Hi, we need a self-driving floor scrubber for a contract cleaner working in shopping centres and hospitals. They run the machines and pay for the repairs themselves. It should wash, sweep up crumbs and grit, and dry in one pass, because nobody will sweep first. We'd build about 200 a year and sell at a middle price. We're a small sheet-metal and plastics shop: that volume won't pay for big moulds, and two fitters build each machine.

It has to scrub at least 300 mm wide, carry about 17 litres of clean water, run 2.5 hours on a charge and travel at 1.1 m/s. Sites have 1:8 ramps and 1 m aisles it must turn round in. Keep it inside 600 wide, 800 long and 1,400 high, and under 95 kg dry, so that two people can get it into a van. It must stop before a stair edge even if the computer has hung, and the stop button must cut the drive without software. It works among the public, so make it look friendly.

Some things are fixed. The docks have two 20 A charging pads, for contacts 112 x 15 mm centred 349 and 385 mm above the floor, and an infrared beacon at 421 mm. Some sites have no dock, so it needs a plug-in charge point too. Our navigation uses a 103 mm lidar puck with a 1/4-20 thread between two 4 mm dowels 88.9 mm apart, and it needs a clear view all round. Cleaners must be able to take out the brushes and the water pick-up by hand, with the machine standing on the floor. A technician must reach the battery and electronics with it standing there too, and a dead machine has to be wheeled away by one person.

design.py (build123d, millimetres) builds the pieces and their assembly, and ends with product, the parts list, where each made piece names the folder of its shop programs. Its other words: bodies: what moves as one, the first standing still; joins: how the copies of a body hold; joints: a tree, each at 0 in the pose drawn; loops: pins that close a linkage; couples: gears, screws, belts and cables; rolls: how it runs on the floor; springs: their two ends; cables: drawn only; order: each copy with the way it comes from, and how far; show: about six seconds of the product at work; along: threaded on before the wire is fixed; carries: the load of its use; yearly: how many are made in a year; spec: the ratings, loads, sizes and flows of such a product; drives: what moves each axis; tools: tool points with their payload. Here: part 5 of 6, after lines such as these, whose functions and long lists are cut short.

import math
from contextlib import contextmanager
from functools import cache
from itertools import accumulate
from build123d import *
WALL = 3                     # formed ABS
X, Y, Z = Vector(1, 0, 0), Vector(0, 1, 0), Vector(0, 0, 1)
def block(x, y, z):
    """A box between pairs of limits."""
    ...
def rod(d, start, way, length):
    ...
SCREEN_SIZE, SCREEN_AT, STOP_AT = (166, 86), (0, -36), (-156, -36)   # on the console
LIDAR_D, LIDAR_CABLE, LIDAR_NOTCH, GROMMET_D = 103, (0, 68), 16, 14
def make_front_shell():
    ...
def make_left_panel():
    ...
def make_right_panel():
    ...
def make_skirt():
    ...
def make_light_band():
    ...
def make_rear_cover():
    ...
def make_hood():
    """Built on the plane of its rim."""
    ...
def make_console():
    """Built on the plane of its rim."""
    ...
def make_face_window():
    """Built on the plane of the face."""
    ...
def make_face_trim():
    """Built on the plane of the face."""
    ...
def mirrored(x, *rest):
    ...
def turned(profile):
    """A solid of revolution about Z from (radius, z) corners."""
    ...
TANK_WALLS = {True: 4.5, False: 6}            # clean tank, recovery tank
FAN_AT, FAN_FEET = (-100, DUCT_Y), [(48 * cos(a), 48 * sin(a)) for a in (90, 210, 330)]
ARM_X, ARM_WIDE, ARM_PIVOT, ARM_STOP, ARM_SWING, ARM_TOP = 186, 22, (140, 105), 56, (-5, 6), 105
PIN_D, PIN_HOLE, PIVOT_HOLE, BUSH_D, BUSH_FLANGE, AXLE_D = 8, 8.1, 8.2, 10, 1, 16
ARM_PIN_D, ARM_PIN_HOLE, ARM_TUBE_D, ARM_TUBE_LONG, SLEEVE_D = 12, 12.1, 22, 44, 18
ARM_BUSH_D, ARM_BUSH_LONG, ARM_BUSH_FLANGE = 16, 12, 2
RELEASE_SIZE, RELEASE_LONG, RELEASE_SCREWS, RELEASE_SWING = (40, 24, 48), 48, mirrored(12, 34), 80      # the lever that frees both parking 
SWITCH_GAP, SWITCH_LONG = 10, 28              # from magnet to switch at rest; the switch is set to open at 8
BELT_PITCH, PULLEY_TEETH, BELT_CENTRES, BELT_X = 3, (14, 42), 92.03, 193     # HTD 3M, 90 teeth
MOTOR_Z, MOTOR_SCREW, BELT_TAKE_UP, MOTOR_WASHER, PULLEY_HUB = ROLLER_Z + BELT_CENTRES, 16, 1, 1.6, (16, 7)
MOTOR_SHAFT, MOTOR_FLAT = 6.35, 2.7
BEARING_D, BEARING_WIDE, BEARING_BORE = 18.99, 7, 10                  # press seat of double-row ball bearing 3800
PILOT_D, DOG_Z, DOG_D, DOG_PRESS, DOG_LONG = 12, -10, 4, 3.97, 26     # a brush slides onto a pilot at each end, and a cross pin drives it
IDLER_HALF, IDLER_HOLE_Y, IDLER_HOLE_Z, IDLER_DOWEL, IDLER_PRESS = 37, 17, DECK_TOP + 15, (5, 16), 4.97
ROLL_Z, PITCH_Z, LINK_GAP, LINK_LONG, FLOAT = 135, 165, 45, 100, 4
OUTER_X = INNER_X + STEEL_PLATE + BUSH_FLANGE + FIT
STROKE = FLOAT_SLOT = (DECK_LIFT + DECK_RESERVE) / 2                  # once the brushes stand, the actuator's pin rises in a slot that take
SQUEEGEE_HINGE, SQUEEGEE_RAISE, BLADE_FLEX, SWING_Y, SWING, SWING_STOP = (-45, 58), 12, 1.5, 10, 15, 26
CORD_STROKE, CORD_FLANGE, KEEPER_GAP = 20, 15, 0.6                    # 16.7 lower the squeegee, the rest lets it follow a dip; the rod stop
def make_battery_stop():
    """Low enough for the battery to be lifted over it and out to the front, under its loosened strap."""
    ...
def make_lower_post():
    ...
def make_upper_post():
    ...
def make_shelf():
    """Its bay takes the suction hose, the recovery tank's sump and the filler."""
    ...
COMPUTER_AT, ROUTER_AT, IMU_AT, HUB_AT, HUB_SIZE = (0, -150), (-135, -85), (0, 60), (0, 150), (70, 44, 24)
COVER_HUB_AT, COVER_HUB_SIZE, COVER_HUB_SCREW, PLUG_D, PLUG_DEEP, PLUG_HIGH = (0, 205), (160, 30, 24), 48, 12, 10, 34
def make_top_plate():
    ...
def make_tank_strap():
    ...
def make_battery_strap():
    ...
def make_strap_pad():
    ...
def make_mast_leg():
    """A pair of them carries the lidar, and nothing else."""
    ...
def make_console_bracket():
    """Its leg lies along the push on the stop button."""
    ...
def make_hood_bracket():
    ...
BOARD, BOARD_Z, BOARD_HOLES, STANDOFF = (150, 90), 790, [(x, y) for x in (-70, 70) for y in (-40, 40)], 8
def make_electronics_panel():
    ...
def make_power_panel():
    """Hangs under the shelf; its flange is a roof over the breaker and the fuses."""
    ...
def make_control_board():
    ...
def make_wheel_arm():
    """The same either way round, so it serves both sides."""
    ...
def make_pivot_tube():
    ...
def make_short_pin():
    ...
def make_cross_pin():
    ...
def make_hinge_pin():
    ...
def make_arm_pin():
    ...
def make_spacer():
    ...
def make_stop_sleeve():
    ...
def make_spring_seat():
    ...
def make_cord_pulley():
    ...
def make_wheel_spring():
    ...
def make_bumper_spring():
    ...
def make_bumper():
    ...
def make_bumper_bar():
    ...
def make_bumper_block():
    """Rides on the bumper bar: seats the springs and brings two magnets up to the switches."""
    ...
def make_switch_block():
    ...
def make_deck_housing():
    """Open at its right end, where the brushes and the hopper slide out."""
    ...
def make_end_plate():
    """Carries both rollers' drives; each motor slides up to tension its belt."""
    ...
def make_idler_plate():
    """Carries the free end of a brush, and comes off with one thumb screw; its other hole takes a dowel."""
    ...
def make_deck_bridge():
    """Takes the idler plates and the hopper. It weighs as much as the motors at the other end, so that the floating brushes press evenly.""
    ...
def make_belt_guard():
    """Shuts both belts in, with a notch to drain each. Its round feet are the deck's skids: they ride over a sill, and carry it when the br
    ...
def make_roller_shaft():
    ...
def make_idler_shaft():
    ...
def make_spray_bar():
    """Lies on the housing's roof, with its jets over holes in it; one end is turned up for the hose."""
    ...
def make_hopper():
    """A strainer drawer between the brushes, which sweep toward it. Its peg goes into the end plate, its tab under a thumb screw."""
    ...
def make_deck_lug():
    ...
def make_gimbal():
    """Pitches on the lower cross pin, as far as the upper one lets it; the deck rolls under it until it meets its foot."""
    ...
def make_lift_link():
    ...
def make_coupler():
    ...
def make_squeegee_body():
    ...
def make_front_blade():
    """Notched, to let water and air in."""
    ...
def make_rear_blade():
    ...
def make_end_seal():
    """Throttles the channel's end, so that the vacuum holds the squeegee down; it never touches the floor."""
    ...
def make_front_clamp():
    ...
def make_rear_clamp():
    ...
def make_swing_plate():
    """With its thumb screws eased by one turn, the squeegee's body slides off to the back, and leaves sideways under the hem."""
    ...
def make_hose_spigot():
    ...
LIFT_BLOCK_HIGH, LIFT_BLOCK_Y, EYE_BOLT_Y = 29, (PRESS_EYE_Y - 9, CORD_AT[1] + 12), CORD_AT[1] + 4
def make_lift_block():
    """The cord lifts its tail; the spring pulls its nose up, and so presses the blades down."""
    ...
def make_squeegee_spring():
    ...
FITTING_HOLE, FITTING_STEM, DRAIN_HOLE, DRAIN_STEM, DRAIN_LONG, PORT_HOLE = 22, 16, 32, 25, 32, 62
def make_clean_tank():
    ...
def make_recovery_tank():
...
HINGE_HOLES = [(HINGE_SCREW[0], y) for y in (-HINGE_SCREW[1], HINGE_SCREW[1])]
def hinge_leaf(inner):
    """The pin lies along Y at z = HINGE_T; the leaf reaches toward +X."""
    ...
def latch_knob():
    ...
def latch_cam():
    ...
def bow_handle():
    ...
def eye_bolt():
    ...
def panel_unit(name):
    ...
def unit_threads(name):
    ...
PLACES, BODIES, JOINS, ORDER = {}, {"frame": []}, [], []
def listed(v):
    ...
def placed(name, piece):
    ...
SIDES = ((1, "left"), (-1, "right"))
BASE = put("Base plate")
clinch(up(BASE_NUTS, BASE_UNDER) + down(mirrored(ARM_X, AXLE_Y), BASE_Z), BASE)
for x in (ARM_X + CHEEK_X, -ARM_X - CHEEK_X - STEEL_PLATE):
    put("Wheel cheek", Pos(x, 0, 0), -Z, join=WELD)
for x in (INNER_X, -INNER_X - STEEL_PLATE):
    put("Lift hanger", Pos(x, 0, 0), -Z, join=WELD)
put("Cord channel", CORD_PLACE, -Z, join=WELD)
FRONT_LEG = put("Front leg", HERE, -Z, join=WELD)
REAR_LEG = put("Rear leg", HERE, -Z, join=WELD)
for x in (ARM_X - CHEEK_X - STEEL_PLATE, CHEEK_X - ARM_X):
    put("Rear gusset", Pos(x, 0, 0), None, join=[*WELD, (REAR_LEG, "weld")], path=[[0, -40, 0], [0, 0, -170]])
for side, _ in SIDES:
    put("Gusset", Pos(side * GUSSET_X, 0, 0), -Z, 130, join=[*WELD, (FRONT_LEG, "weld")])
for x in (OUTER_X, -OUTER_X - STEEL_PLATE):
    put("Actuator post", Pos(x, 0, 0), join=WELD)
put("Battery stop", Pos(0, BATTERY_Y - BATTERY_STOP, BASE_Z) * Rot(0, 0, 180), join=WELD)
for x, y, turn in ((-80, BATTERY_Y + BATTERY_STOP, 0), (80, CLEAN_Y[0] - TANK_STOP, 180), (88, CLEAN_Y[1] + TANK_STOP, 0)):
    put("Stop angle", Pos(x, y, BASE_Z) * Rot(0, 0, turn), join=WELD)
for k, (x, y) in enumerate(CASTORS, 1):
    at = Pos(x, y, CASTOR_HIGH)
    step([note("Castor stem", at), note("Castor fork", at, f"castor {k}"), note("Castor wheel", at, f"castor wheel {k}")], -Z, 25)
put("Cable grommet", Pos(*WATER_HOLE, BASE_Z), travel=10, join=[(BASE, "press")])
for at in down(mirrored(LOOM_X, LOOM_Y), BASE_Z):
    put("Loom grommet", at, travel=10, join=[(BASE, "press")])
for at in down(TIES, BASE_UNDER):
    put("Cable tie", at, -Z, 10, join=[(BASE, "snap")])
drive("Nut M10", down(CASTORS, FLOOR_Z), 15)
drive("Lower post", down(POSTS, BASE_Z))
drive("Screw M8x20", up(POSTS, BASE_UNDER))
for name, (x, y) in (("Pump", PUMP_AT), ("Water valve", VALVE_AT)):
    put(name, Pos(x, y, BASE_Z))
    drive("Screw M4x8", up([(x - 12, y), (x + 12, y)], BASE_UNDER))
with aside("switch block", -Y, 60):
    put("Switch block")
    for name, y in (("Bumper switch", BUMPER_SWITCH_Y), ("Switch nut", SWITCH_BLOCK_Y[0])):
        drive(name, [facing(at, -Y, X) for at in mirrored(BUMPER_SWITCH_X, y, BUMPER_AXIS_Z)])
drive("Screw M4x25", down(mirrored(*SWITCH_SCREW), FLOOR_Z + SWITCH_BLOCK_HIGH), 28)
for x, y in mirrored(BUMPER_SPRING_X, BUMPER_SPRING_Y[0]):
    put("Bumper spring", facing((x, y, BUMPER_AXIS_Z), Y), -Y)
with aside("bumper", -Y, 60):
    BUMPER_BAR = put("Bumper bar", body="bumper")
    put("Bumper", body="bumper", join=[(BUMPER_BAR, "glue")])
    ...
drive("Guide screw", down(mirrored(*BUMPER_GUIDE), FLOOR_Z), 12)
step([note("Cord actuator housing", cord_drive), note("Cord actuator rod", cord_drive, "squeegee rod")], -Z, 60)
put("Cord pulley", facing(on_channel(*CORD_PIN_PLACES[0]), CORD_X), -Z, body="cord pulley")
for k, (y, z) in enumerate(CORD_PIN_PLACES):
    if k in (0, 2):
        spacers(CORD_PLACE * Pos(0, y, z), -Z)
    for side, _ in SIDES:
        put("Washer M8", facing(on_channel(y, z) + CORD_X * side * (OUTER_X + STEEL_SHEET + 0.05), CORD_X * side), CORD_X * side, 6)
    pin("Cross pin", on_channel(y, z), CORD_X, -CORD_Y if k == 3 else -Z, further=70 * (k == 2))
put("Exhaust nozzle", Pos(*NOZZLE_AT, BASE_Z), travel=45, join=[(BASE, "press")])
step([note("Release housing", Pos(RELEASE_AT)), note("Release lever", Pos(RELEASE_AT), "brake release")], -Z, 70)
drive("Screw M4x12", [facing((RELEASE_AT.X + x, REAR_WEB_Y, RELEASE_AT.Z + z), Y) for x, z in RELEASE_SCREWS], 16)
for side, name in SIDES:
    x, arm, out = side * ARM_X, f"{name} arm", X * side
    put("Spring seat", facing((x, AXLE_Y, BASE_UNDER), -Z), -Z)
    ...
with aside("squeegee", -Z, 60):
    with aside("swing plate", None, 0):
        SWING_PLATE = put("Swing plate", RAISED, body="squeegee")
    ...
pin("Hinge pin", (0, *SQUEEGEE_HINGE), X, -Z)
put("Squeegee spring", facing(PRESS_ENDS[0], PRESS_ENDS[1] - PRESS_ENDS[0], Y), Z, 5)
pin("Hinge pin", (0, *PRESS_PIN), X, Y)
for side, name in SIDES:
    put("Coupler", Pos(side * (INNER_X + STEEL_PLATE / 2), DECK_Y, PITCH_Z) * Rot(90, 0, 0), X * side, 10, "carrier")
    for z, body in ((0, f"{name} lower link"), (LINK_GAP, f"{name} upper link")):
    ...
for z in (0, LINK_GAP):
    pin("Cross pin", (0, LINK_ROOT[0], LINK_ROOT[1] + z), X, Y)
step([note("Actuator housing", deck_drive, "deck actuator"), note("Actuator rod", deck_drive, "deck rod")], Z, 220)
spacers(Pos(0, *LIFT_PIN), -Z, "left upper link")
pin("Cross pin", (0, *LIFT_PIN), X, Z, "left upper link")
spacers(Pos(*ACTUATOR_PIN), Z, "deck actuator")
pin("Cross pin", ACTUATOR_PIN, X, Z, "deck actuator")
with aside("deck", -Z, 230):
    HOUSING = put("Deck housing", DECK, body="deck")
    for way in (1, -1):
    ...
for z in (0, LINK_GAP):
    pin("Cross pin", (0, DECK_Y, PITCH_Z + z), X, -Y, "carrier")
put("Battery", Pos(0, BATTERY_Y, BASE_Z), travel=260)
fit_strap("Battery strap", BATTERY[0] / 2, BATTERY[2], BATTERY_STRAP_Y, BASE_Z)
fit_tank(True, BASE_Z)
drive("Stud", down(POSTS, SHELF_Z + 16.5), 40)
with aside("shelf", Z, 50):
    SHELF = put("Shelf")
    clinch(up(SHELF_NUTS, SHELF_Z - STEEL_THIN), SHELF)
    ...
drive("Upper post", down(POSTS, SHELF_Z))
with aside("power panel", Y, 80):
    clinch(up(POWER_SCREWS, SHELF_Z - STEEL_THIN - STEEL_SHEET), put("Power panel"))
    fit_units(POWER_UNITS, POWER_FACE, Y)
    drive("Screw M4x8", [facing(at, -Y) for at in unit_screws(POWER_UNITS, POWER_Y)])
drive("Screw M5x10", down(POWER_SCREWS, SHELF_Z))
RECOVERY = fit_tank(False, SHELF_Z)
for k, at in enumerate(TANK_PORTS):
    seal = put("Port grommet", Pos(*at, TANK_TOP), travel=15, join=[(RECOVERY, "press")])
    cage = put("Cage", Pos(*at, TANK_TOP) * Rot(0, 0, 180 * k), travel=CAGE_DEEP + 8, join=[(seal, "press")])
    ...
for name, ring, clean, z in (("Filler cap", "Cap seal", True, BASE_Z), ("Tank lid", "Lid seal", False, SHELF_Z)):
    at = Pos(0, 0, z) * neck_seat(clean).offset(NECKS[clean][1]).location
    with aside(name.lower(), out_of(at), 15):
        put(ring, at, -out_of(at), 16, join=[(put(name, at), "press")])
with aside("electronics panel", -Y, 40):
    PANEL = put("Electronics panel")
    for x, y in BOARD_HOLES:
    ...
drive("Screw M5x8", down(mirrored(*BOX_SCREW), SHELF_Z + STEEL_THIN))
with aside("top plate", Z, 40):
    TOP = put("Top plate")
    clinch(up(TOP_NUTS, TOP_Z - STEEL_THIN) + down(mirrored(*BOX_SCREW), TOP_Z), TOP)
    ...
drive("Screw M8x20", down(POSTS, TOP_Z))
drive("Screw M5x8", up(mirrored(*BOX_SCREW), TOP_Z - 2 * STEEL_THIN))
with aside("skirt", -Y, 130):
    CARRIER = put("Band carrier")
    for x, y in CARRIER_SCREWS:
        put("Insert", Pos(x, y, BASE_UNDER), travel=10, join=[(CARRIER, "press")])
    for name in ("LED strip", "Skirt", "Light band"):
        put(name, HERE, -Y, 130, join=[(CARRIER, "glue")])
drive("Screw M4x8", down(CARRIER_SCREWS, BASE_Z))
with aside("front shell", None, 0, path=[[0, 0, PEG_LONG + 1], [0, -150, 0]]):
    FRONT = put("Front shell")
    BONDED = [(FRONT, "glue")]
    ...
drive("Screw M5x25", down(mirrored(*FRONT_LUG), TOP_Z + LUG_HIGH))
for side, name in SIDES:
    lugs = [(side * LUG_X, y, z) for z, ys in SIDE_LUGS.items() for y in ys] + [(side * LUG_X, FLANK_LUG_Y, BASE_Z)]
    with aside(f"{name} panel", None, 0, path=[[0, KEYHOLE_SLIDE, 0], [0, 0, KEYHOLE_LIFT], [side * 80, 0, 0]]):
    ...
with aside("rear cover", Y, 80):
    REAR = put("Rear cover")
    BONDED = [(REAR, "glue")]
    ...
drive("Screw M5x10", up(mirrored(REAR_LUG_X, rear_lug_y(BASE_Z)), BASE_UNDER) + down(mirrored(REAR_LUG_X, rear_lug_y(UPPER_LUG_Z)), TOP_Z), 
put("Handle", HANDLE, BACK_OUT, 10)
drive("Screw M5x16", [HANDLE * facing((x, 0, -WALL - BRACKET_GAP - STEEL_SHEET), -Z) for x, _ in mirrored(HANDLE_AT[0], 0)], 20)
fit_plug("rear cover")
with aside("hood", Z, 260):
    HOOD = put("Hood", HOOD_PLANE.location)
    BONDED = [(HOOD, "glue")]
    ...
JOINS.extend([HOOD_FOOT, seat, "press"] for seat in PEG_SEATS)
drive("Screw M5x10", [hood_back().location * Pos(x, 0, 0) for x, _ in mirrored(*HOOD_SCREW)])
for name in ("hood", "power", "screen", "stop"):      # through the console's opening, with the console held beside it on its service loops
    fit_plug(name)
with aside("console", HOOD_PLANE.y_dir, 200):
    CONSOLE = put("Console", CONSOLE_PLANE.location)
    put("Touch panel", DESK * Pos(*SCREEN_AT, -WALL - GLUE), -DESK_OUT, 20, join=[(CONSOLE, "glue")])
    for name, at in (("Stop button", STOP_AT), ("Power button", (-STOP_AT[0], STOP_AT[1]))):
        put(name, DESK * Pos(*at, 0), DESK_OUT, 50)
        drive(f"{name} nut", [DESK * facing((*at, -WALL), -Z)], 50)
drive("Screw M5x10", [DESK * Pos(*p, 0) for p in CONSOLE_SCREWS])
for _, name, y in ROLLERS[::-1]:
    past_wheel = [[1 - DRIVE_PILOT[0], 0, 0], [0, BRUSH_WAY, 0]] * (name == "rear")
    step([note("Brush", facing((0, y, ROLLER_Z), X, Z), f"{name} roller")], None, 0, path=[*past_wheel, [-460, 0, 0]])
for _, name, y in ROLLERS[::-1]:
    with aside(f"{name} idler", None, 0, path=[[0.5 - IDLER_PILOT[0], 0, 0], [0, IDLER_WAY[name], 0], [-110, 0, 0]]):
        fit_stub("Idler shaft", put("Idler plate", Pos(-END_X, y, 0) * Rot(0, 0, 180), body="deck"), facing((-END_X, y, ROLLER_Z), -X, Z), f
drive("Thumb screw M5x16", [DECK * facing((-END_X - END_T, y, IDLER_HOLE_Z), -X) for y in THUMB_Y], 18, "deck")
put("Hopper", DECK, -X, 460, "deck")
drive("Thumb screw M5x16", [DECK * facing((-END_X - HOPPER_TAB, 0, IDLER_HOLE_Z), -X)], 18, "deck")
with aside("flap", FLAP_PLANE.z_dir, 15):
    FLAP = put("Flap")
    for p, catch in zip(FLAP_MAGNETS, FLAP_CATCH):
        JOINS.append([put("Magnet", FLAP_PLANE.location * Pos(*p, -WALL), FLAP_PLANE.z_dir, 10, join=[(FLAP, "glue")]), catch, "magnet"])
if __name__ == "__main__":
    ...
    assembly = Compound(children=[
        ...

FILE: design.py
        *placed("Battery stop", make_battery_stop()),  # Battery stop
        *placed("Shelf", make_shelf()),  # Shelf
        *placed("Top plate", make_top_plate()),  # Top plate
        *placed("Mast leg", make_mast_leg()),  # Mast leg
        *placed("Console bracket", make_console_bracket()),  # Console bracket
        *placed("Handle bracket", make_handle_bracket()),  # Handle bracket
        *placed("Bumper bar", make_bumper_bar()),  # Bumper bar
        *placed("Tank strap", make_tank_strap()),  # Tank strap
        *placed("Battery strap", make_battery_strap()),  # Battery strap
        *placed("Electronics panel", make_electronics_panel()),  # Electronics panel
        *placed("Power panel", make_power_panel()),  # Power panel
        *placed("Hood bracket", make_hood_bracket()),  # Hood bracket
        *placed("Lower post", make_lower_post()),  # Lower post
        *placed("Upper post", make_upper_post()),  # Upper post
        *placed("Wheel arm", make_wheel_arm()),  # Wheel arm
        *placed("End plate", make_end_plate()),  # End plate
        *placed("Idler plate", make_idler_plate()),  # Idler plate
        *placed("Deck bridge", make_deck_bridge()),  # Deck bridge
        *placed("Squeegee body", make_squeegee_body()),  # Squeegee body
        *placed("Lidar plate", make_lidar_plate()),  # Lidar plate
        *placed("Short pin", make_short_pin()),  # Short pin
        *placed("Cross pin", make_cross_pin()),  # Cross pin
        *placed("Hinge pin", make_hinge_pin()),  # Hinge pin
        *placed("Arm pin", make_arm_pin()),  # Arm pin
        *placed("Pivot tube", make_pivot_tube()),  # Pivot tube
        *placed("Roller shaft", make_roller_shaft()),  # Roller shaft
        *placed("Idler shaft", make_idler_shaft()),  # Idler shaft
        *placed("Spacer", make_spacer()),  # Spacer
        *placed("Spring seat", make_spring_seat()),  # Spring seat
        *placed("Cord pulley", make_cord_pulley()),  # Cord pulley
        *placed("Gimbal", make_gimbal()),  # Gimbal
        *placed("Lift block", make_lift_block()),  # Lift block
        *placed("Switch block", make_switch_block()),  # Switch block
        *placed("Stop sleeve", make_stop_sleeve()),  # Stop sleeve
        *placed("Wheel spring", make_wheel_spring()),  # Wheel spring
        *placed("Bumper spring", make_bumper_spring()),  # Bumper spring
        *placed("Squeegee spring", make_squeegee_spring()),  # Squeegee spring
        *placed("Bumper", make_bumper()),  # Bumper
        *placed("Front blade", make_front_blade()),  # Front blade
        *placed("Rear blade", make_rear_blade()),  # Rear blade
        *placed("End seal", make_end_seal()),  # End seal
        *placed("Strap pad", make_strap_pad()),  # Strap pad
        *placed("Deck housing", make_deck_housing()),  # Deck housing
        *placed("Deck lug", make_deck_lug()),  # Deck lug
        *placed("Lift link", make_lift_link()),  # Lift link
        *placed("Coupler", make_coupler()),  # Coupler
        *placed("Spray bar", make_spray_bar()),  # Spray bar
        *placed("Swing plate", make_swing_plate()),  # Swing plate
        *placed("Hose spigot", make_hose_spigot()),  # Hose spigot
        *placed("Front clamp", make_front_clamp()),  # Front clamp
        *placed("Rear clamp", make_rear_clamp()),  # Rear clamp
        *placed("Clean tank", make_clean_tank()),  # Clean tank
        *placed("Recovery tank", make_recovery_tank()),  # Recovery tank
        *placed("Hopper", make_hopper()),  # Hopper
        *placed("Belt guard", make_belt_guard()),  # Belt guard
        *placed("Bumper block", make_bumper_block()),  # Bumper block
        *placed("Cage", make_cage()),  # Cage
        *placed("Cliff holder", make_cliff_holder()),  # Cliff holder
        *placed("Hood foot", make_hood_foot()),  # Hood foot
        *placed("Duct", make_duct()),  # Duct
        *placed("Band carrier", make_band_carrier()),  # Band carrier
        *placed("Side lug", make_side_lug()),  # Side lug
        *placed("Rear lug", make_rear_lug()),  # Rear lug
        *placed("Corner lug", make_corner_lug()),  # Corner lug
        *placed("Left flank lug", make_left_flank_lug()),  # Left flank lug
        *placed("Right flank lug", make_right_flank_lug()),  # Right flank lug
        *placed("Left front lug", make_left_front_lug()),  # Left front lug
        *placed("Right front lug", make_right_front_lug()),  # Right front lug
        *placed("Front shell", make_front_shell()),  # Front shell
        *placed("Left panel", make_left_panel()),  # Left panel
        *placed("Right panel", make_right_panel()),  # Right panel
        *placed("Rear cover", make_rear_cover()),  # Rear cover
        *placed("Console", make_console()),  # Console
        *placed("Door", make_door()),  # Door
        *placed("Door stop", make_door_stop()),  # Door stop
        *placed("Flap", make_flap()),  # Flap
        *placed("Flap rail", make_flap_rail()),  # Flap rail
        *placed("Hood", make_hood()),  # Hood
        *placed("Skirt", make_skirt()),  # Skirt
        *placed("Light band", make_light_band()),  # Light band
        *placed("Face window", make_face_window()),  # Face window
        *placed("Slot window", make_slot_window()),  # Slot window
        *placed("Dock window", make_dock_window()),  # Dock window
        *placed("Face trim", make_face_trim()),  # Face trim
        *placed("Pod", make_pod()),  # Pod
        *placed("Bar insulator", make_bar_insulator()),  # Bar insulator
        *placed("Camera hood", make_camera_hood()),  # Camera hood
        *placed("Hatch", make_hatch()),  # Hatch
        *placed("Socket box", make_socket_box()),  # Socket box
        *placed("Lidar collar", make_lidar_collar()),  # Lidar collar
        *placed("Left eye", make_left_eye()),  # Left eye
        *placed("Right eye", make_right_eye()),  # Right eye
        *placed("Left tail light", make_left_tail_light()),  # Left tail light
        *placed("Right tail light", make_right_tail_light()),  # Right tail light
        *placed("Contact bar", make_contact_bar()),  # Contact bar
        *placed("Control board", make_control_board()),  # Control board
        *placed("Eye board", make_eye_board()),  # Eye board
        *placed("Hub stator", hub_stator()),  # Hub stator
        *placed("Hub rotor", hub_rotor()),  # Hub rotor
        *placed("Tyre", tyre()),  # Tyre
        *placed("Castor stem", castor_stem()),  # Castor stem
        *placed("Castor fork", castor_fork()),  # Castor fork
        *placed("Castor wheel", castor_wheel()),  # Castor wheel
        *placed("Support fork", support_fork()),  # Support fork
        *placed("Support wheel", support_wheel()),  # Support wheel
        *placed("Actuator housing", actuator_housing(STROKE)),  # Actuator housing
        *placed("Actuator rod", actuator_rod(STROKE)),  # Actuator rod
        *placed("Cord actuator housing", actuator_housing(CORD_STROKE)),  # Cord actuator housing
        *placed("Cord actuator rod", actuator_rod(CORD_STROKE)),  # Cord actuator rod
        *placed("Release housing", release_housing()),  # Release housing
        *placed("Release lever", release_lever()),  # Release lever
        *placed("Brush motor", brush_motor()),  # Brush motor
        *placed("Brush motor shaft", motor_shaft()),  # Brush motor shaft
        *placed("Motor pulley", motor_pulley()),  # Motor pulley
        *placed("Roller pulley", roller_pulley()),  # Roller pulley
        *placed("Belt", toothed_belt()),  # Belt
        *placed("Brush", brush()),  # Brush
        *placed("Bearing outer ring", tube(19, 13.1, 0, BEARING_WIDE)),  # Bearing outer ring
        *placed("Bearing inner ring", tube(13, BEARING_BORE, 0, BEARING_WIDE)),  # Bearing inner ring
        *placed("Bush", flanged_bush(PIN_D, BUSH_D, 5.5, 15, BUSH_FLANGE)),  # Bush
        *placed("Arm bush", flanged_bush(ARM_PIN_D, ARM_BUSH_D, ARM_BUSH_LONG, 20, ARM_BUSH_FLANGE)),  # Arm bush
        *placed("Plain bush", tube(BUSH_D, 8.06, -2, 2)),  # Plain bush
        *placed("Spray plug", rod(6, (0, 0, 0), -Z, 6)),  # Spray plug
        *placed("Eye bolt", eye_bolt()),  # Eye bolt
        *placed("Battery", battery()),  # Battery
        *placed("Pump", pump()),  # Pump
        *placed("Water valve", valve()),  # Water valve
        *placed("Water filter", tank_fitting(36, 40, 15)),  # Water filter
        *placed("Drain cock", tank_fitting(32, DRAIN_LONG, 15, DRAIN_STEM)),  # Drain cock
        *placed("Filler neck", neck(True)),  # Filler neck
        *placed("Tank neck", neck(False)),  # Tank neck
        *placed("Filler cap", screw_cap(True)),  # Filler cap
        *placed("Tank lid", screw_cap(False)),  # Tank lid
        *placed("Hose holder", solid(rod(34, (0, 0, 0), Z, 30), less=[rod(4, (0, 0, 0), Z, 9)])),  # Hose holder
        *placed("Level switch", tank_fitting(26, 10, 175)),  # Level switch
        *placed("Full switch", tank_fitting(26, 10, 45)),  # Full switch
        *placed("Float ball", Sphere(BALL_D / 2)),  # Float ball
        *placed("Vacuum fan", fan()),  # Vacuum fan
        *placed("Fan sleeve", tube(DUCT_D + 7, DUCT_D - 1, 0, 40)),  # Fan sleeve
        *placed("Duct sleeve", duct_sleeve()),  # Duct sleeve
        *placed("Exhaust nozzle", nozzle()),  # Exhaust nozzle
        *placed("Fan mount", solid(rod(15, (0, 0, 0), Z, FAN_MOUNT), rod(4, (0, 0, FAN_MOUNT), Z, 10), less=[rod(4, (0, 0, 0), Z, 7)])),  # Fan mount
        *placed("Wheel driver", panel_unit("Wheel driver")),  # Wheel driver
        *placed("Brush driver", panel_unit("Brush driver")),  # Brush driver
        *placed("Contactor", panel_unit("Contactor")),  # Contactor
        *placed("Converter", panel_unit("Converter")),  # Converter
        *placed("Breaker", panel_unit("Breaker")),  # Breaker
        *placed("Fuse block", panel_unit("Fuse block")),  # Fuse block
        *placed("Charge diode", panel_unit("Charge diode")),  # Charge diode
        *placed("Computer", case(170, 130, 50, mirrored(70, 0))),  # Computer
        *placed("Radio", case(90, 60, 25, mirrored(30, 0))),  # Radio
        *placed("Inertial sensor", case(40, 36, 16, mirrored(12, 0))),  # Inertial sensor
        *placed("Sensor hub", case(*HUB_SIZE, mirrored(25, 0))),  # Sensor hub
        *placed("Cover hub", cover_hub()),  # Cover hub
        *placed("Cover plug", cover_plug()),  # Cover plug
        *placed("Cliff sensor", cliff_sensor()),  # Cliff sensor
        *placed("Cliff dome", cliff_dome()),  # Cliff dome
        *placed("Bumper switch", rod(8, (0, 0, 0), Z, SWITCH_LONG)),  # Bumper switch
        *placed("Lidar seal", lidar_seal()),  # Lidar seal
        *placed("Lidar base", lidar_base()),  # Lidar base
        *placed("Lidar window", rod(LIDAR_D - 1, (0, 0, COLLAR_TOP), Z, LIDAR_TOP - LIDAR_CAP - COLLAR_TOP)),  # Lidar window
        *placed("Lidar cap", turned([(0, 0), (LIDAR_D / 2, 0), (LIDAR_D / 2, LIDAR_CAP - 1), (LIDAR_D / 2 - 1, LIDAR_CAP), (0, LIDAR_CAP)])),  # Lidar cap
        *placed("Depth camera", depth_camera()),  # Depth camera
        *placed("Ultrasonic sensor", twin_probe()),  # Ultrasonic sensor
        *placed("Dock receiver", case(64, 30, 12)),  # Dock receiver
        *placed("Status light", case(34, 220, 8)),  # Status light
        *placed("LED strip", led_strip()),  # LED strip
        *placed("Tail lamp", turned([(0, -6), (6, -6), (6, 0), (2.4, 0), (2.4, 2.6), (0, 2.6)])),  # Tail lamp
        *placed("Touch panel", solid(case(SCREEN_SIZE[0] - 0.6, SCREEN_SIZE[1] - 0.6, WALL + 1), block((-95, 95), (-52, 50), (-14, 0)))),  # Touch panel
        *placed("Stop button", panel_part(22, 29.5, 11, 47, [(9, 11), (9, 20), (20, 20), (20, 33), (12, 39)])),  # Stop button
        *placed("Stop button nut", nut(22, 27, 6)),  # Stop button nut
        *placed("Power button", panel_part(16, 19, 2, 28)),  # Power button
        *placed("Power button nut", nut(16, 19, 3)),  # Power button nut
        *placed("Charge socket", solid(panel_part(20, 24, 8, SOCKET_REACH), less=[rod(16, (0, 0, 8), -Z, 12)])),  # Charge socket
        *placed("Charge socket nut", nut(20, 23, 3)),  # Charge socket nut
        *placed("Ring terminal", tube(11.5, 4.3, 0, 1)),  # Ring terminal
        *placed("Contact sleeve", tube(BAR_SLEEVE[0], 4.3, 0, BAR_SLEEVE[1])),  # Contact sleeve
        *placed("Spring washer", tube(9, 4.3, 0, 1)),  # Spring washer
        *placed("Fixed leaf", hinge_leaf(False)),  # Fixed leaf
        *placed("Door leaf", hinge_leaf(True)),  # Door leaf
        *placed("Latch body", solid(panel_part(19, 24, 4, 14), less=[rod(12.1, (0, 0, 5), -Z, 20)])),  # Latch body
        *placed("Latch knob", latch_knob()),  # Latch knob
        *placed("Latch nut", nut(19, 22, 3)),  # Latch nut
        *placed("Latch cam", latch_cam()),  # Latch cam
        *placed("Handle", bow_handle()),  # Handle
        *placed("Guide screw", solid(rod(10, (0, 0, 4), Z, 4.5), rod(6, (0, 0, 0), Z, 4), rod(5, (0, 0, 0), -Z, 4.5), less=[hexagon(3, 6, 9)])),  # Guide screw
        *placed("Shell peg", shell_peg()),  # Shell peg
        *placed("Lidar screw", lidar_screw()),  # Lidar screw
        *placed("Thumb screw M5x16", thumb_screw(5, 16)),  # Thumb screw M5x16
        *placed("Screw M3x8", button_screw(3, 8)),  # Screw M3x8
        *placed("Screw M3x20", button_screw(3, 20)),  # Screw M3x20
        *placed("Screw M4x8", button_screw(4, 8)),  # Screw M4x8
        *placed("Screw M4x12", button_screw(4, 12)),  # Screw M4x12
        *placed("Screw M4x16", button_screw(4, 16)),  # Screw M4x16
        *placed("Screw M4x25", button_screw(4, 25)),  # Screw M4x25
        *placed("Screw M5x8", button_screw(5, 8)),  # Screw M5x8
        *placed("Screw M5x10", button_screw(5, 10)),  # Screw M5x10
        *placed("Screw M5x14", button_screw(5, 14)),  # Screw M5x14
        *placed("Screw M5x16", button_screw(5, 16)),  # Screw M5x16
        *placed("Screw M5x25", button_screw(5, 25)),  # Screw M5x25
        *placed("Screw M6x35", button_screw(6, 35)),  # Screw M6x35
        *placed("Screw M8x20", cap_screw(20)),  # Screw M8x20
        *placed("Tapping screw", turned([(0, -9.5), (0.3, -9.5), (1.45, -7.2), (1.45, 0), (2.75, 0), (2.75, 1.4), (1.8, 2.4), (0, 2.4)])),  # Tapping screw
        *placed("Set screw M4x4", set_screw(4, 4)),  # Set screw M4x4
        *placed("Set screw M5x10", set_screw(5, 10)),  # Set screw M5x10
        *placed("Set screw M6x12", set_screw(6, 12)),  # Set screw M6x12
        *placed("Stud", rod(8, (0, 0, 0), -Z, 35)),  # Stud
        *placed("Switch nut", nut(8, 13, 4)),  # Switch nut
        *placed("Nut M6", nut(6, 10, 3)),  # Nut M6
        *placed("Nut M10", lock_nut(10, 16, 8.4, 11.4)),  # Nut M10
        *placed("Nut M12", lock_nut(12, 18, 10.8, 14.4)),  # Nut M12
        *placed("Clinch nut M5", clinch_nut(5, 8.7)),  # Clinch nut M5
        *placed("Washer M4", tube(12, 4.3, 0, MOTOR_WASHER)),  # Washer M4
        *placed("Washer M8", tube(16, 8.4, 0, 1.6)),  # Washer M8
        *placed("Washer M12", tube(24, 13, 0, 2.5)),  # Washer M12
        *placed("Clip", e_clip(PIN_D)),  # Clip
        *placed("Arm clip", e_clip(ARM_PIN_D)),  # Arm clip
        *placed("Insert", tube(5, 4, -6, 0)),  # Insert
        *placed("Insert M5", tube(6, 5, -8, 0)),  # Insert M5
        *placed("Standoff", tube(4.2, 3, 0, STANDOFF)),  # Standoff
        *placed("Lidar dowel", rod(4, (0, 0, 0), Z, 10)),  # Lidar dowel
        *placed("Idler dowel", rod(IDLER_DOWEL[0], (0, 0, 0), Z, IDLER_DOWEL[1])),  # Idler dowel
        *placed("Drive pin", rod(DOG_D, (0, 0, 0), Z, DOG_LONG)),  # Drive pin
        *placed("Hatch pin", rod(2, (0, 0, 0), Z, 36)),  # Hatch pin
        *placed("Magnet", rod(6, (0, 0, 0), Z, 3)),  # Magnet
        *placed("Cable grommet", grommet(9, GROMMET_D, 18, WALL, 0.2)),  # Cable grommet
        *placed("Cable tie", cable_tie()),  # Cable tie
        *placed("Loom grommet", slot_grommet()),  # Loom grommet
        *placed("Port grommet", grommet(CAGE_D, PORT_HOLE, PORT_HOLE + 8, TANK_WALLS[False], 0.5)),  # Port grommet
        *placed("Tank grommet", grommet(FITTING_STEM - 0.4, FITTING_HOLE, FITTING_HOLE + 6, TANK_WALLS[False], 0.4)),  # Tank grommet
        *placed("Drain grommet", grommet(DRAIN_STEM - 0.4, DRAIN_HOLE, DRAIN_HOLE + 6, TANK_WALLS[False], 0.4)),  # Drain grommet
        *placed("Cap seal", gasket(True)),  # Cap seal
        *placed("Lid seal", gasket(False)),  # Lid seal
    ])


WHITE, BLACK, SMOKED, CYAN = "#e9eaec plastic", "#222224 plastic", "#0e0e10 plastic", "#10f4f4 plastic"
HUB_MOTOR = "brushless hub motor 170 mm, 24 V 200 W, 7 N m (20 peak), with 4096-count encoder, parking brake with cable release, and PU tyre"
RELEASE = "brake release lever for two Bowden cables, with a detent at each end and a switch"
CASTOR = "twin-wheel castor 45, M10 x 17, 40 kg"
SUPPORT = "rigid castor 25 x 12 with PU wheel, stem M6 x 22, stainless"
BEARING = "double-row ball bearing 3800-2RS, 10 x 19 x 7, stainless"
ACTUATOR = "in-line linear actuator 24 V, 500 N, 10 mm/s, stroke 30, self-locking, with end switches and potentiometer"
CORD_ACTUATOR = "in-line linear actuator 24 V, 500 N, 10 mm/s, stroke 20, self-locking, with end switches"
BRUSH_MOTOR = "brushless motor 57 mm, 24 V 125 W, 3000 rpm, 0.4 N m, shaft 6.35, with Hall sensors"
LIDAR = "16-line lidar puck 103 mm, 12 V 10 W, Ethernet"
STOP_BUTTON = "emergency stop button 22 mm, 40 mm head, twist release, 2 NC"
HINGE, LATCH = "die-cast hinge 40 x 40, tapped M4", "quarter-turn latch 19 mm with wing knob and detent"
BELT_RATIO = PULLEY_TEETH[1] / PULLEY_TEETH[0]
CORD_LEVER = EYE_BOLT_Y - SQUEEGEE_HINGE[0]
HATCH_OPEN = 92


def made(name, material, finish):
    return {"folder": name.lower().replace(" ", "_"), "material": material, "finish": finish}


def bought(what, finish, grams, **more):
    return {"bought": what, "finish": finish, "grams": grams, **more}


def joint(name, on, at, axis, kind="hinge", moves=None, **more):
    return {"name": name, "type": kind, "on": on, "moves": moves or name, "at": listed(at), "axis": listed(axis), **more}


LINKS = [(f"{name} {row} link", side * OUTER_X, z) for side, name in SIDES for row, z in (("upper", LINK_GAP), ("lower", 0))]

product = {
    "name": "Autonomous floor-scrubbing robot",
    "yearly": 200,
    "pieces": {
        "Base plate": made("Base plate", "mild steel S235", "dark grey paint"),
        "Front leg": made("Front leg", "mild steel S235", "dark grey paint"),
        "Rear leg": made("Rear leg", "mild steel S235", "dark grey paint"),
        "Gusset": made("Gusset", "mild steel S235", "dark grey paint"),
        "Rear gusset": made("Rear gusset", "mild steel S235", "dark grey paint"),
        "Wheel cheek": made("Wheel cheek", "mild steel S235", "dark grey paint"),
        "Lift hanger": made("Lift hanger", "mild steel S235", "dark grey paint"),
        "Actuator post": made("Actuator post", "mild steel S235", "dark grey paint"),
        "Cord channel": made("Cord channel", "mild steel S235", "dark grey paint"),
        "Stop angle": made("Stop angle", "mild steel S235", "dark grey paint"),
        "Battery stop": made("Battery stop", "mild steel S235", "dark grey paint"),
        "Shelf": made("Shelf", "mild steel S235", "dark grey paint"),
        "Top plate": made("Top plate", "mild steel S235", "dark grey paint"),
        "Mast leg": made("Mast leg", "aluminium 5052-H32", "aluminium"),

        "Console bracket": made("Console bracket", "mild steel S235", "dark grey paint"),
        "Handle bracket": made("Handle bracket", "mild steel S235", "dark grey paint"),
        "Bumper bar": made("Bumper bar", "mild steel S235", "black paint"),
        "Tank strap": made("Tank strap", "aluminium 5052-H32", "aluminium"),
        "Battery strap": made("Battery strap", "aluminium 5052-H32", "aluminium"),
        "Electronics panel": made("Electronics panel", "aluminium 5052-H32", "aluminium"),
        "Power panel": made("Power panel", "aluminium 5052-H32", "aluminium"),
        "Hood bracket": made("Hood bracket", "aluminium 5052-H32", "aluminium"),
        "Lower post": made("Lower post", "aluminium 6063-T6", "aluminium"),
        "Upper post": made("Upper post", "aluminium 6063-T6", "aluminium"),
        "Wheel arm": made("Wheel arm", "aluminium 6061-T6", "aluminium"),
        "End plate": made("End plate", "aluminium 6061-T6", "aluminium"),
        "Idler plate": made("Idler plate", "aluminium 6061-T6", "aluminium"),
        "Deck bridge": made("Deck bridge", "mild steel S235", "zinc steel"),
        "Squeegee body": made("Squeegee body", "aluminium 6061-T6", "aluminium"),
        "Lidar plate": made("Lidar plate", "aluminium 6061-T6", "aluminium"),
        "Short pin": made("Short pin", "stainless steel 303", "stainless steel"),
        "Cross pin": made("Cross pin", "stainless steel 303", "stainless steel"),
        "Hinge pin": made("Hinge pin", "stainless steel 303", "stainless steel"),
        "Arm pin": made("Arm pin", "stainless steel 303", "stainless steel"),
        "Pivot tube": made("Pivot tube", "stainless steel 303", "stainless steel"),
        "Roller shaft": made("Roller shaft", "stainless steel 303", "stainless steel"),
        "Idler shaft": made("Idler shaft", "stainless steel 303", "stainless steel"),
        "Spacer": made("Spacer", "acetal (POM)", "white plastic"),
        "Spring seat": made("Spring seat", "acetal (POM)", "white plastic"),
        "Cord pulley": made("Cord pulley", "acetal (POM)", "white plastic"),
        "Gimbal": made("Gimbal", "acetal (POM)", "white plastic"),
        "Lift block": made("Lift block", "acetal (POM)", "white plastic"),
        "Switch block": made("Switch block", "acetal (POM)", "white plastic"),
        "Stop sleeve": made("Stop sleeve", "rubber NBR", "black rubber"),
        "Wheel spring": made("Wheel spring", "stainless steel 304", "stainless steel"),
        "Bumper spring": made("Bumper spring", "stainless steel 304", "stainless steel"),
        "Squeegee spring": made("Squeegee spring", "stainless steel 304", "stainless steel"),
        "Bumper": made("Bumper", "rubber EPDM", "black rubber"),
        "Front blade": made("Front blade", "rubber NR", "#a03a2a plastic"),
        "Rear blade": made("Rear blade", "rubber NR", "#a03a2a plastic"),
        "End seal": made("End seal", "rubber EPDM", "black rubber"),
        "Strap pad": made("Strap pad", "foam", "black rubber"),
        "Deck housing": made("Deck housing", "stainless steel 304", "stainless steel"),
        "Deck lug": made("Deck lug", "stainless steel 304", "stainless steel"),
        "Lift link": made("Lift link", "stainless steel 304", "stainless steel"),
        "Coupler": made("Coupler", "stainless steel 304", "stainless steel"),
        "Spray bar": made("Spray bar", "stainless steel 304", "stainless steel"),
        "Swing plate": made("Swing plate", "stainless steel 304", "stainless steel"),
        "Hose spigot": made("Hose spigot", "stainless steel 304", "stainless steel"),
        "Front clamp": made("Front clamp", "stainless steel 304", "stainless steel"),
        "Rear clamp": made("Rear clamp", "stainless steel 304", "stainless steel"),
        "Clean tank": made("Clean tank", "HDPE", "#b9d4ea plastic"),
        "Recovery tank": made("Recovery tank", "HDPE", "#70757a plastic"),
        "Hopper": made("Hopper", "PA12", "grey plastic"),
        "Belt guard": made("Belt guard", "PP", "grey plastic"),
        "Bumper block": made("Bumper block", "PA12", "grey plastic"),
        "Cage": made("Cage", "PA12", "grey plastic"),
        "Cliff holder": made("Cliff holder", "PA12", "#c8c8c8 plastic"),
        "Hood foot": made("Hood foot", "PA12", "grey plastic"),
        "Duct": made("Duct", "stainless steel 304", "stainless steel"),
        "Band carrier": made("Band carrier", "ABS", WHITE),
        "Side lug": made("Side lug", "ABS", WHITE),
        "Rear lug": made("Rear lug", "ABS", WHITE),
        "Corner lug": made("Corner lug", "PA12", "grey plastic"),
        "Left flank lug": made("Left flank lug", "PA12", "grey plastic"),
        "Right flank lug": made("Right flank lug", "PA12", "grey plastic"),
        "Left front lug": made("Left front lug", "PA12", "grey plastic"),
        "Right front lug": made("Right front lug", "PA12", "grey plastic"),
        "Front shell": made("Front shell", "ABS", WHITE),
        "Left panel": made("Left panel", "ABS", WHITE),
        "Right panel": made("Right panel", "ABS", WHITE),
        "Rear cover": made("Rear cover", "ABS", WHITE),
        "Console": made("Console", "ABS", WHITE),
        "Door": made("Door", "ABS", WHITE),
        "Door stop": made("Door stop", "ABS", WHITE),
        "Flap": made("Flap", "PA12", WHITE),
        "Flap rail": made("Flap rail", "ABS", WHITE),
        "Hood": made("Hood", "ABS", BLACK),
        "Skirt": made("Skirt", "ABS", BLACK),
        "Light band": made("Light band", "PC", CYAN),
        "Face window": made("Face window", "PC", SMOKED),
        "Slot window": made("Slot window", "acrylic", SMOKED),
        "Dock window": made("Dock window", "acrylic", "#4a1414 plastic"),
        "Face trim": made("Face trim", "ABS", WHITE),
        "Pod": made("Pod", "ABS", WHITE),
        "Bar insulator": made("Bar insulator", "PA12", WHITE),
        "Camera hood": made("Camera hood", "PA12", WHITE),
        "Hatch": made("Hatch", "PA12", WHITE),
        "Socket box": made("Socket box", "PA12", WHITE),
        "Lidar collar": made("Lidar collar", "PA12", BLACK),
        "Left eye": made("Left eye", "resin", CYAN),
        "Right eye": made("Right eye", "resin", CYAN),
        "Left tail light": made("Left tail light", "resin", CYAN),
        "Right tail light": made("Right tail light", "resin", CYAN),
        "Contact bar": made("Contact bar", "brass C360", "nickel"),
        "Control board": made("Control board", "FR4", "green plastic"),
        "Eye board": made("Eye board", "FR4", "green plastic"),
        "Hub stator": bought(HUB_MOTOR, "steel", 1500, threads=thread(True, 12, 1.75, -ARM_WIDE - HUB_STUD, 1 - ARM_WIDE)),
        "Hub rotor": bought(HUB_MOTOR, "#b4b4b4 paint", 1250),
        "Tyre": bought(HUB_MOTOR, "black rubber", 300),
        "Castor stem": bought(CASTOR, "zinc steel", 28, threads=thread(True, 10, 1.5, 0, 17)),
        "Castor fork": bought(CASTOR, "black plastic", 40),
        "Castor wheel": bought(CASTOR, "black plastic", 35),
        "Support fork": bought(SUPPORT, "stainless steel", 18, threads=thread(True, 6, 1, SUPPORT_FORK, SUPPORT_FORK + 22)),
        "Support wheel": bought(SUPPORT, "grey plastic", 7),
        "Actuator housing": bought(ACTUATOR, "aluminium", 330),
        "Actuator rod": bought(ACTUATOR, "chrome", 70),
        "Cord actuator housing": bought(CORD_ACTUATOR, "aluminium", 315),
        "Cord actuator rod": bought(CORD_ACTUATOR, "chrome", 62),
        "Release housing": bought(RELEASE, "black plastic", 85, threads=[{"male": False, "d": 4, "pitch": PITCH[4], "from": [x, RELEASE_SIZE[1] / 2, z], "to": [x, RELEASE_SIZE[1] / 2 - 9, z]} for x, z in RELEASE_SCREWS]),
        "Release lever": bought(RELEASE, "#e8b010 plastic", 25),
        "Brush motor": bought(BRUSH_MOTOR, "black paint", 1100, threads=tapped(4, MOTOR_HOLES, 0, -9)),
        "Brush motor shaft": bought(BRUSH_MOTOR, "steel", 23),
        "Motor pulley": bought("flanged pulley with hub for 3M x 9 belt, 14 teeth, bore 6.35, tapped M4", "stainless steel", 19, threads=[{"male": False, "d": 4, "pitch": 0.7, "from": [MOTOR_SHAFT / 2, 0, HUB_SCREW_Z], "to": [PULLEY_HUB[0] / 2, 0, HUB_SCREW_Z]}]),
        "Roller pulley": bought("hubless pulley for 3M x 9 belt, 42 teeth, bore 10", "aluminium", 36, threads=[{"male": False, "d": 5, "pitch": 0.8, "from": [5, 0, 0], "to": [19, 0, 0]}]),
        "Belt": bought("timing belt round-tooth 3 mm, 9 wide, endless, 270 long, 90 teeth", "black rubber", 6, material="rubber", flexible=True),
        "Brush": bought("cylindrical brush 70 x 350, nylon bristles on a PP core, with funnelled and slotted 12 mm end bores", "#20242c plastic", 400),
        "Bearing outer ring": bought(BEARING, "stainless steel", 5),
        "Bearing inner ring": bought(BEARING, "stainless steel", 3),
        "Bush": bought("flanged plain bush 8 x 10 x 5.5, flange 15, plastic", "#d8c890 plastic", 0.4, material="acetal (POM)"),
        "Arm bush": bought("flanged sintered bronze bush 12 x 16 x 12, flange 20 x 2", "bronze", 9, material="sintered bronze"),
        "Plain bush": bought("plain bush 8 x 10 x 4, plastic", "#d8c890 plastic", 0.2, material="acetal (POM)"),
        "Spray plug": bought("expanding sealing plug 6 mm, stainless", "stainless steel", 1),
        "Eye bolt": bought("eye bolt M5 x 10, A2", "stainless steel", 8, threads=thread(True, 5, 0.8, 0, -10)),
        "Battery": bought("LiFePO4 battery 25.6 V 60 Ah with BMS, charge gauge on CAN, thermistor and 80 A protection", "#27435f plastic", 13800),
        "Pump": bought("diaphragm water pump 24 V 20 W, 1.5 l/min", "black plastic", 420, threads=tapped(4, mirrored(12, 0))),
        "Water valve": bought("solenoid water valve 24 V 5 W, closed at rest", "white plastic", 130, threads=tapped(4, mirrored(12, 0))),
        "Water filter": bought("push-in tank outlet, barbed stem 16, with shut-off cock and 100 mesh bowl strainer", "#3b6fb5 plastic", 60),
        "Drain cock": bought("push-in drain cock, barbed stem 25, for 22 mm hose", "#3b6fb5 plastic", 60),
        "Filler neck": bought("spin-weld tank neck, bore 60, thread 70 x 4, HDPE", "grey plastic", 42, material="HDPE", threads=neck_thread(True, True)),
        "Tank neck": bought("spin-weld tank neck, bore 110, thread 120 x 4, HDPE", "grey plastic", 48, material="HDPE", threads=neck_thread(True, False)),
        "Filler cap": bought("vented screw cap 70 x 4 with grip bar, PP", "#3b6fb5 plastic", 32, material="PP", threads=neck_thread(False, True)),
        "Tank lid": bought("screw lid 120 x 4 with grip bar, PP", "black plastic", 68, material="PP", threads=neck_thread(False, False)),
        "Hose holder": bought("plug and holder for a 22 mm drain hose", "#3b6fb5 plastic", 20, threads=tapped(4, [(0, 0)])),
        "Level switch": bought("push-in two-point level switch, barbed stem 16", "black plastic", 30),
        "Full switch": bought("push-in level switch, 45 long, barbed stem 16", "black plastic", 18),
        "Float ball": bought("hollow PP float ball 40, 16 g", "#e8e2c8 plastic", 16, material="PP", rattles=True),
        "Vacuum fan": bought("brushless bypass vacuum fan 24 V 280 W with driver and muffler", "#44484c plastic", 1450, threads=tapped(4, FAN_FEET, 0, 12)),
        "Fan sleeve": bought("rubber coupling sleeve 34 x 42 x 40, EPDM", "black rubber", 22, material="rubber EPDM"),
        "Duct sleeve": bought("rubber reducing sleeve 35 x 50 with flange, EPDM", "black rubber", 35, material="rubber EPDM"),
        "Exhaust nozzle": bought("rubber bulkhead nozzle for 32 mm hose, 34 mm hole, EPDM", "black rubber", 18, material="rubber EPDM"),
        "Fan mount": bought("male-female anti-vibration bobbin 15 x 15, M4, with a 7 mm deep nut", "black rubber", 7, threads=tapped(4, [(0, 0)], 0, 7) + thread(True, 4, 0.7, FAN_MOUNT, FAN_MOUNT + 10)),
        "Wheel driver": bought("dual servo driver for hub motors 24 V, 2 x 15 A (30 A peak), CAN, brake outputs, quick-stop, forward, reverse and inhibit inputs", "black paint", 430, threads=unit_threads("Wheel driver")),
        "Brush driver": bought("brushless motor driver 24 V 15 A", "black paint", 160, threads=unit_threads("Brush driver")),
        "Contactor": bought("DC contactor 24 V coil, 100 A, with a 5 A auxiliary contact", "grey plastic", 260, threads=unit_threads("Contactor")),
        "Converter": bought("DC-DC converter 24 V to 12 V, 10 A, with remote switch input", "aluminium", 280, threads=unit_threads("Converter")),
        "Breaker": bought("circuit breaker and isolator switch 80 A, IP67", "#b02820 plastic", 140, threads=unit_threads("Breaker")),
        "Fuse block": bought("covered blade fuse block with two feeds and a return bar; fuses 30, 20, 15, 10, 5 and 25 A", "black plastic", 150, threads=unit_threads("Fuse block")),
        "Charge diode": bought("two-input ideal diode module 40 V 30 A", "aluminium", 70, threads=unit_threads("Charge diode")),
        "Computer": bought("fanless computer 12 V 35 W with USB, Ethernet and CAN", "aluminium", 1300, threads=tapped(4, mirrored(70, 0))),
        "Radio": bought("Wi-Fi and 4G router 12 V 4 W", "black paint", 160, threads=tapped(4, mirrored(30, 0))),
        "Inertial sensor": bought("six-axis inertial sensor, USB", "#b02820 paint", 35, threads=tapped(4, mirrored(12, 0))),
        "Sensor hub": bought("passive RS-485 junction box 12 V with five keyed sockets", "grey plastic", 55, threads=tapped(4, mirrored(25, 0))),
        "Cover hub": bought("passive junction box with five differently keyed M12 push-pull sockets, 30 V 4 A", "grey plastic", 130, threads=tapped(4, mirrored(COVER_HUB_SCREW, 0))),
        "Cover plug": bought("keyed M12 push-pull plug, moulded on its lead, 30 V 4 A", "black plastic", 12),
        "Cliff dome": bought("domed sensor window 8.6 mm, infrared-clear acrylic", "clear", 0.1, material="acrylic"),
        "Cliff sensor": bought("laser time-of-flight sensor 12 V, 2 m, 250 Hz, with a PNP output that is on only inside its window, and a test input", "black plastic", 6),
        "Bumper switch": bought("reed proximity switch M8 x 1, normally closed, 24 V", "stainless steel", 7, threads=thread(True, 8, 1, 0, SWITCH_LONG)),
        "Lidar base": bought(LIDAR, "black paint", 400, threads=thread(False, LIDAR_THREAD, 1.27, 0, 7.1)),
        "Lidar window": bought(LIDAR, "#2c3850 plastic", 380),
        "Lidar cap": bought(LIDAR, "black paint", 90),
        "Depth camera": bought("stereo depth camera, USB 3", "black plastic", 70, threads=tapped(3, mirrored(22.5, 0), -CAMERA_SIZE[2], 6 - CAMERA_SIZE[2])),
        "Ultrasonic sensor": bought("twin-probe ultrasonic sensor 12 V, RS-485, IP67", WHITE, 22),
        "Dock receiver": bought("infrared docking receiver 12 V", "black plastic", 20),
        "Status light": bought("LED level bar 12 V 2 W, RS-485", "black plastic", 45),
        "LED strip": bought("LED strip 12 V 6 W, cyan, IP65", "white plastic", 20),
        "Tail lamp": bought("LED lamp 12 V 0.3 W, cyan", "white plastic", 2),
        "Touch panel": bought("7 inch touch panel 12 V 5 W", SMOKED, 330),
        "Stop button": bought(STOP_BUTTON, "#d02018 plastic", 60, threads=thread(True, 22, 1.5, 0, -14)),
        "Stop button nut": bought(STOP_BUTTON + ", nut", "black plastic", 4, threads=thread(False, 22, 1.5, 0, 6)),
        "Power button": bought("latching push switch 16 mm, two poles, 24 V 3 A", "stainless steel", 15, threads=thread(True, 16, 1, 0, -14)),
        "Power button nut": bought("panel nut M16 x 1", "stainless steel", 3, threads=thread(False, 16, 1, 0, 3)),
        "Charge socket": bought("three-pole charging socket 20 mm with interlock pin, 30 V 20 A", "black plastic", 25, threads=thread(True, 20, 1, 0, -10)),
        "Charge socket nut": bought("panel nut M20 x 1", "nickel", 4, threads=thread(False, 20, 1, 0, 3)),
        "Ring terminal": bought("ring terminal M4, 4 mm2", "tin", 1),
        "Contact sleeve": bought("brass spacer for M4, 7 x 4.3 x 5, tinned", "tin", 1, material="brass C360"),
        "Spring washer": bought("conical spring washer DIN 6796 M4, 4.3 x 9 x 1, drawn flat", "stainless steel", 0.4),
        "Fixed leaf": bought(HINGE, "black paint", 22, threads=tapped(4, HINGE_HOLES, 0, HINGE_T)),
        "Door leaf": bought(HINGE, "black paint", 18, threads=tapped(4, HINGE_HOLES, 0, HINGE_T)),
        "Latch body": bought(LATCH, "chrome", 20, threads=thread(True, 19, 1, 0, -14)),
        "Latch knob": bought(LATCH, "black plastic", 15, threads=tapped(4, [(0, 0)], -17, -7)),
        "Latch nut": bought("panel nut M19 x 1", "zinc steel", 3, threads=thread(False, 19, 1, 0, 3)),
        "Latch cam": bought("cranked latch cam 40, square 8", "zinc steel", 18),
        "Handle": bought("bow handle 140, M5", "black paint", 55, threads=tapped(5, mirrored(HANDLE_AT[0], 0), 0, 12)),
        "Guide screw": bought("shoulder screw 6 x 4, M5", "stainless steel", 4, threads=thread(True, 5, 0.8, 0, -4.5)),
        "Shell peg": bought("tapered locating peg 8 x 10 with hexagon socket, stud M5 x 6", "stainless steel", 4, threads=thread(True, 5, 0.8, 0, -6)),
        "Lidar screw": bought("countersunk socket screw 1/4-20 x 3/4, A2", "stainless steel", 4, threads=thread(True, LIDAR_THREAD, 1.27, -3.4, -LIDAR_SCREW_LONG)),
        "Thumb screw M5x16": bought("knurled thumb screw M5 x 16, with collar, head 20 x 11.5", "stainless steel", 16, threads=thread(True, 5, PITCH[5], 0, -16)),
        "Screw M3x8": {"bought": "ISO7380 M3x8"},
        "Screw M3x20": {"bought": "ISO7380 M3x20"},
        "Screw M4x8": {"bought": "ISO7380 M4x8"},
        "Screw M4x12": {"bought": "ISO7380 M4x12"},
        "Screw M4x16": {"bought": "ISO7380 M4x16"},
        "Screw M4x25": {"bought": "ISO7380 M4x25"},
        "Screw M5x8": {"bought": "ISO7380 M5x8"},
        "Screw M5x10": {"bought": "ISO7380 M5x10"},
        "Screw M5x14": {"bought": "ISO7380 M5x14"},
        "Screw M5x16": {"bought": "ISO7380 M5x16"},
        "Screw M5x25": {"bought": "ISO7380 M5x25"},
        "Screw M6x35": {"bought": "ISO7380 M6x35"},
        "Screw M8x20": {"bought": "ISO4762 M8x20"},
        "Tapping screw": {"bought": "TAPPING 2.9x9.5"},
        "Set screw M4x4": {"bought": "ISO4026 M4x4"},
        "Set screw M5x10": {"bought": "ISO4026 M5x10"},
        "Set screw M6x12": {"bought": "ISO4026 M6x12"},
        "Stud": {"bought": "ROD M8x35"},
        "Switch nut": {"bought": "ISO4035 M8x1"},
        "Nut M6": {"bought": "ISO4035 M6"},
        "Nut M10": {"bought": "ISO7040 M10"},
        "Nut M12": {"bought": "ISO7040 M12"},
        "Clinch nut M5": {"bought": "CLINCH M5"},
        "Washer M4": bought("heavy washer DIN 7349 M4, 4.3 x 12 x 1.6, A2", "stainless steel", 1.2),
        "Washer M8": {"bought": "ISO7089 M8"},
        "Washer M12": {"bought": "ISO7089 M12"},
        "Clip": {"bought": "DIN6799 6"},
        "Arm clip": {"bought": "DIN6799 9"},
        "Insert": {"bought": "INSERT M4x6"},
        "Insert M5": {"bought": "INSERT M5x8"},
        "Standoff": {"bought": "STANDOFF M3x8"},
        "Lidar dowel": {"bought": "ISO2338 4x10"},
        "Idler dowel": {"bought": "ISO2338 5x16"},
        "Drive pin": {"bought": "ISO2338 4x26"},
        "Hatch pin": {"bought": "ISO2338 2x36"},
        "Magnet": {"bought": "MAGNET 6x3"},
        "Cable grommet": bought("rubber cable grommet for a 14 mm hole, bore 9, 3 mm panel", "black rubber", 1, material="rubber"),
        "Cable tie": bought("push-mount cable tie for a 6.4 mm hole, nylon", "black plastic", 1, material="PA6"),
        "Loom grommet": bought("oval rubber grommet for a 74 x 28 slot", "black rubber", 6, material="rubber"),
        "Port grommet": bought("tank grommet 56 x 62, EPDM", "black rubber", 10, material="rubber EPDM"),
        "Tank grommet": bought("tank grommet 16 x 22, EPDM", "black rubber", 3, material="rubber EPDM"),
        "Drain grommet": bought("tank grommet 25 x 32, EPDM", "black rubber", 5, material="rubber EPDM"),
        "Cap seal": bought("cap gasket 60 x 70 x 3, closed-cell EPDM foam", "black rubber", 1, material="foam"),
        "Lidar seal": bought("self-adhesive sealing strip 2.5 x 1.4, closed-cell EPDM foam, 330 long", "black rubber", 0.2, material="foam"),
        "Lid seal": bought("lid gasket 110 x 120 x 3, closed-cell EPDM foam", "black rubber", 1, material="foam"),
    },
    "bodies": BODIES,
    "joins": JOINS,
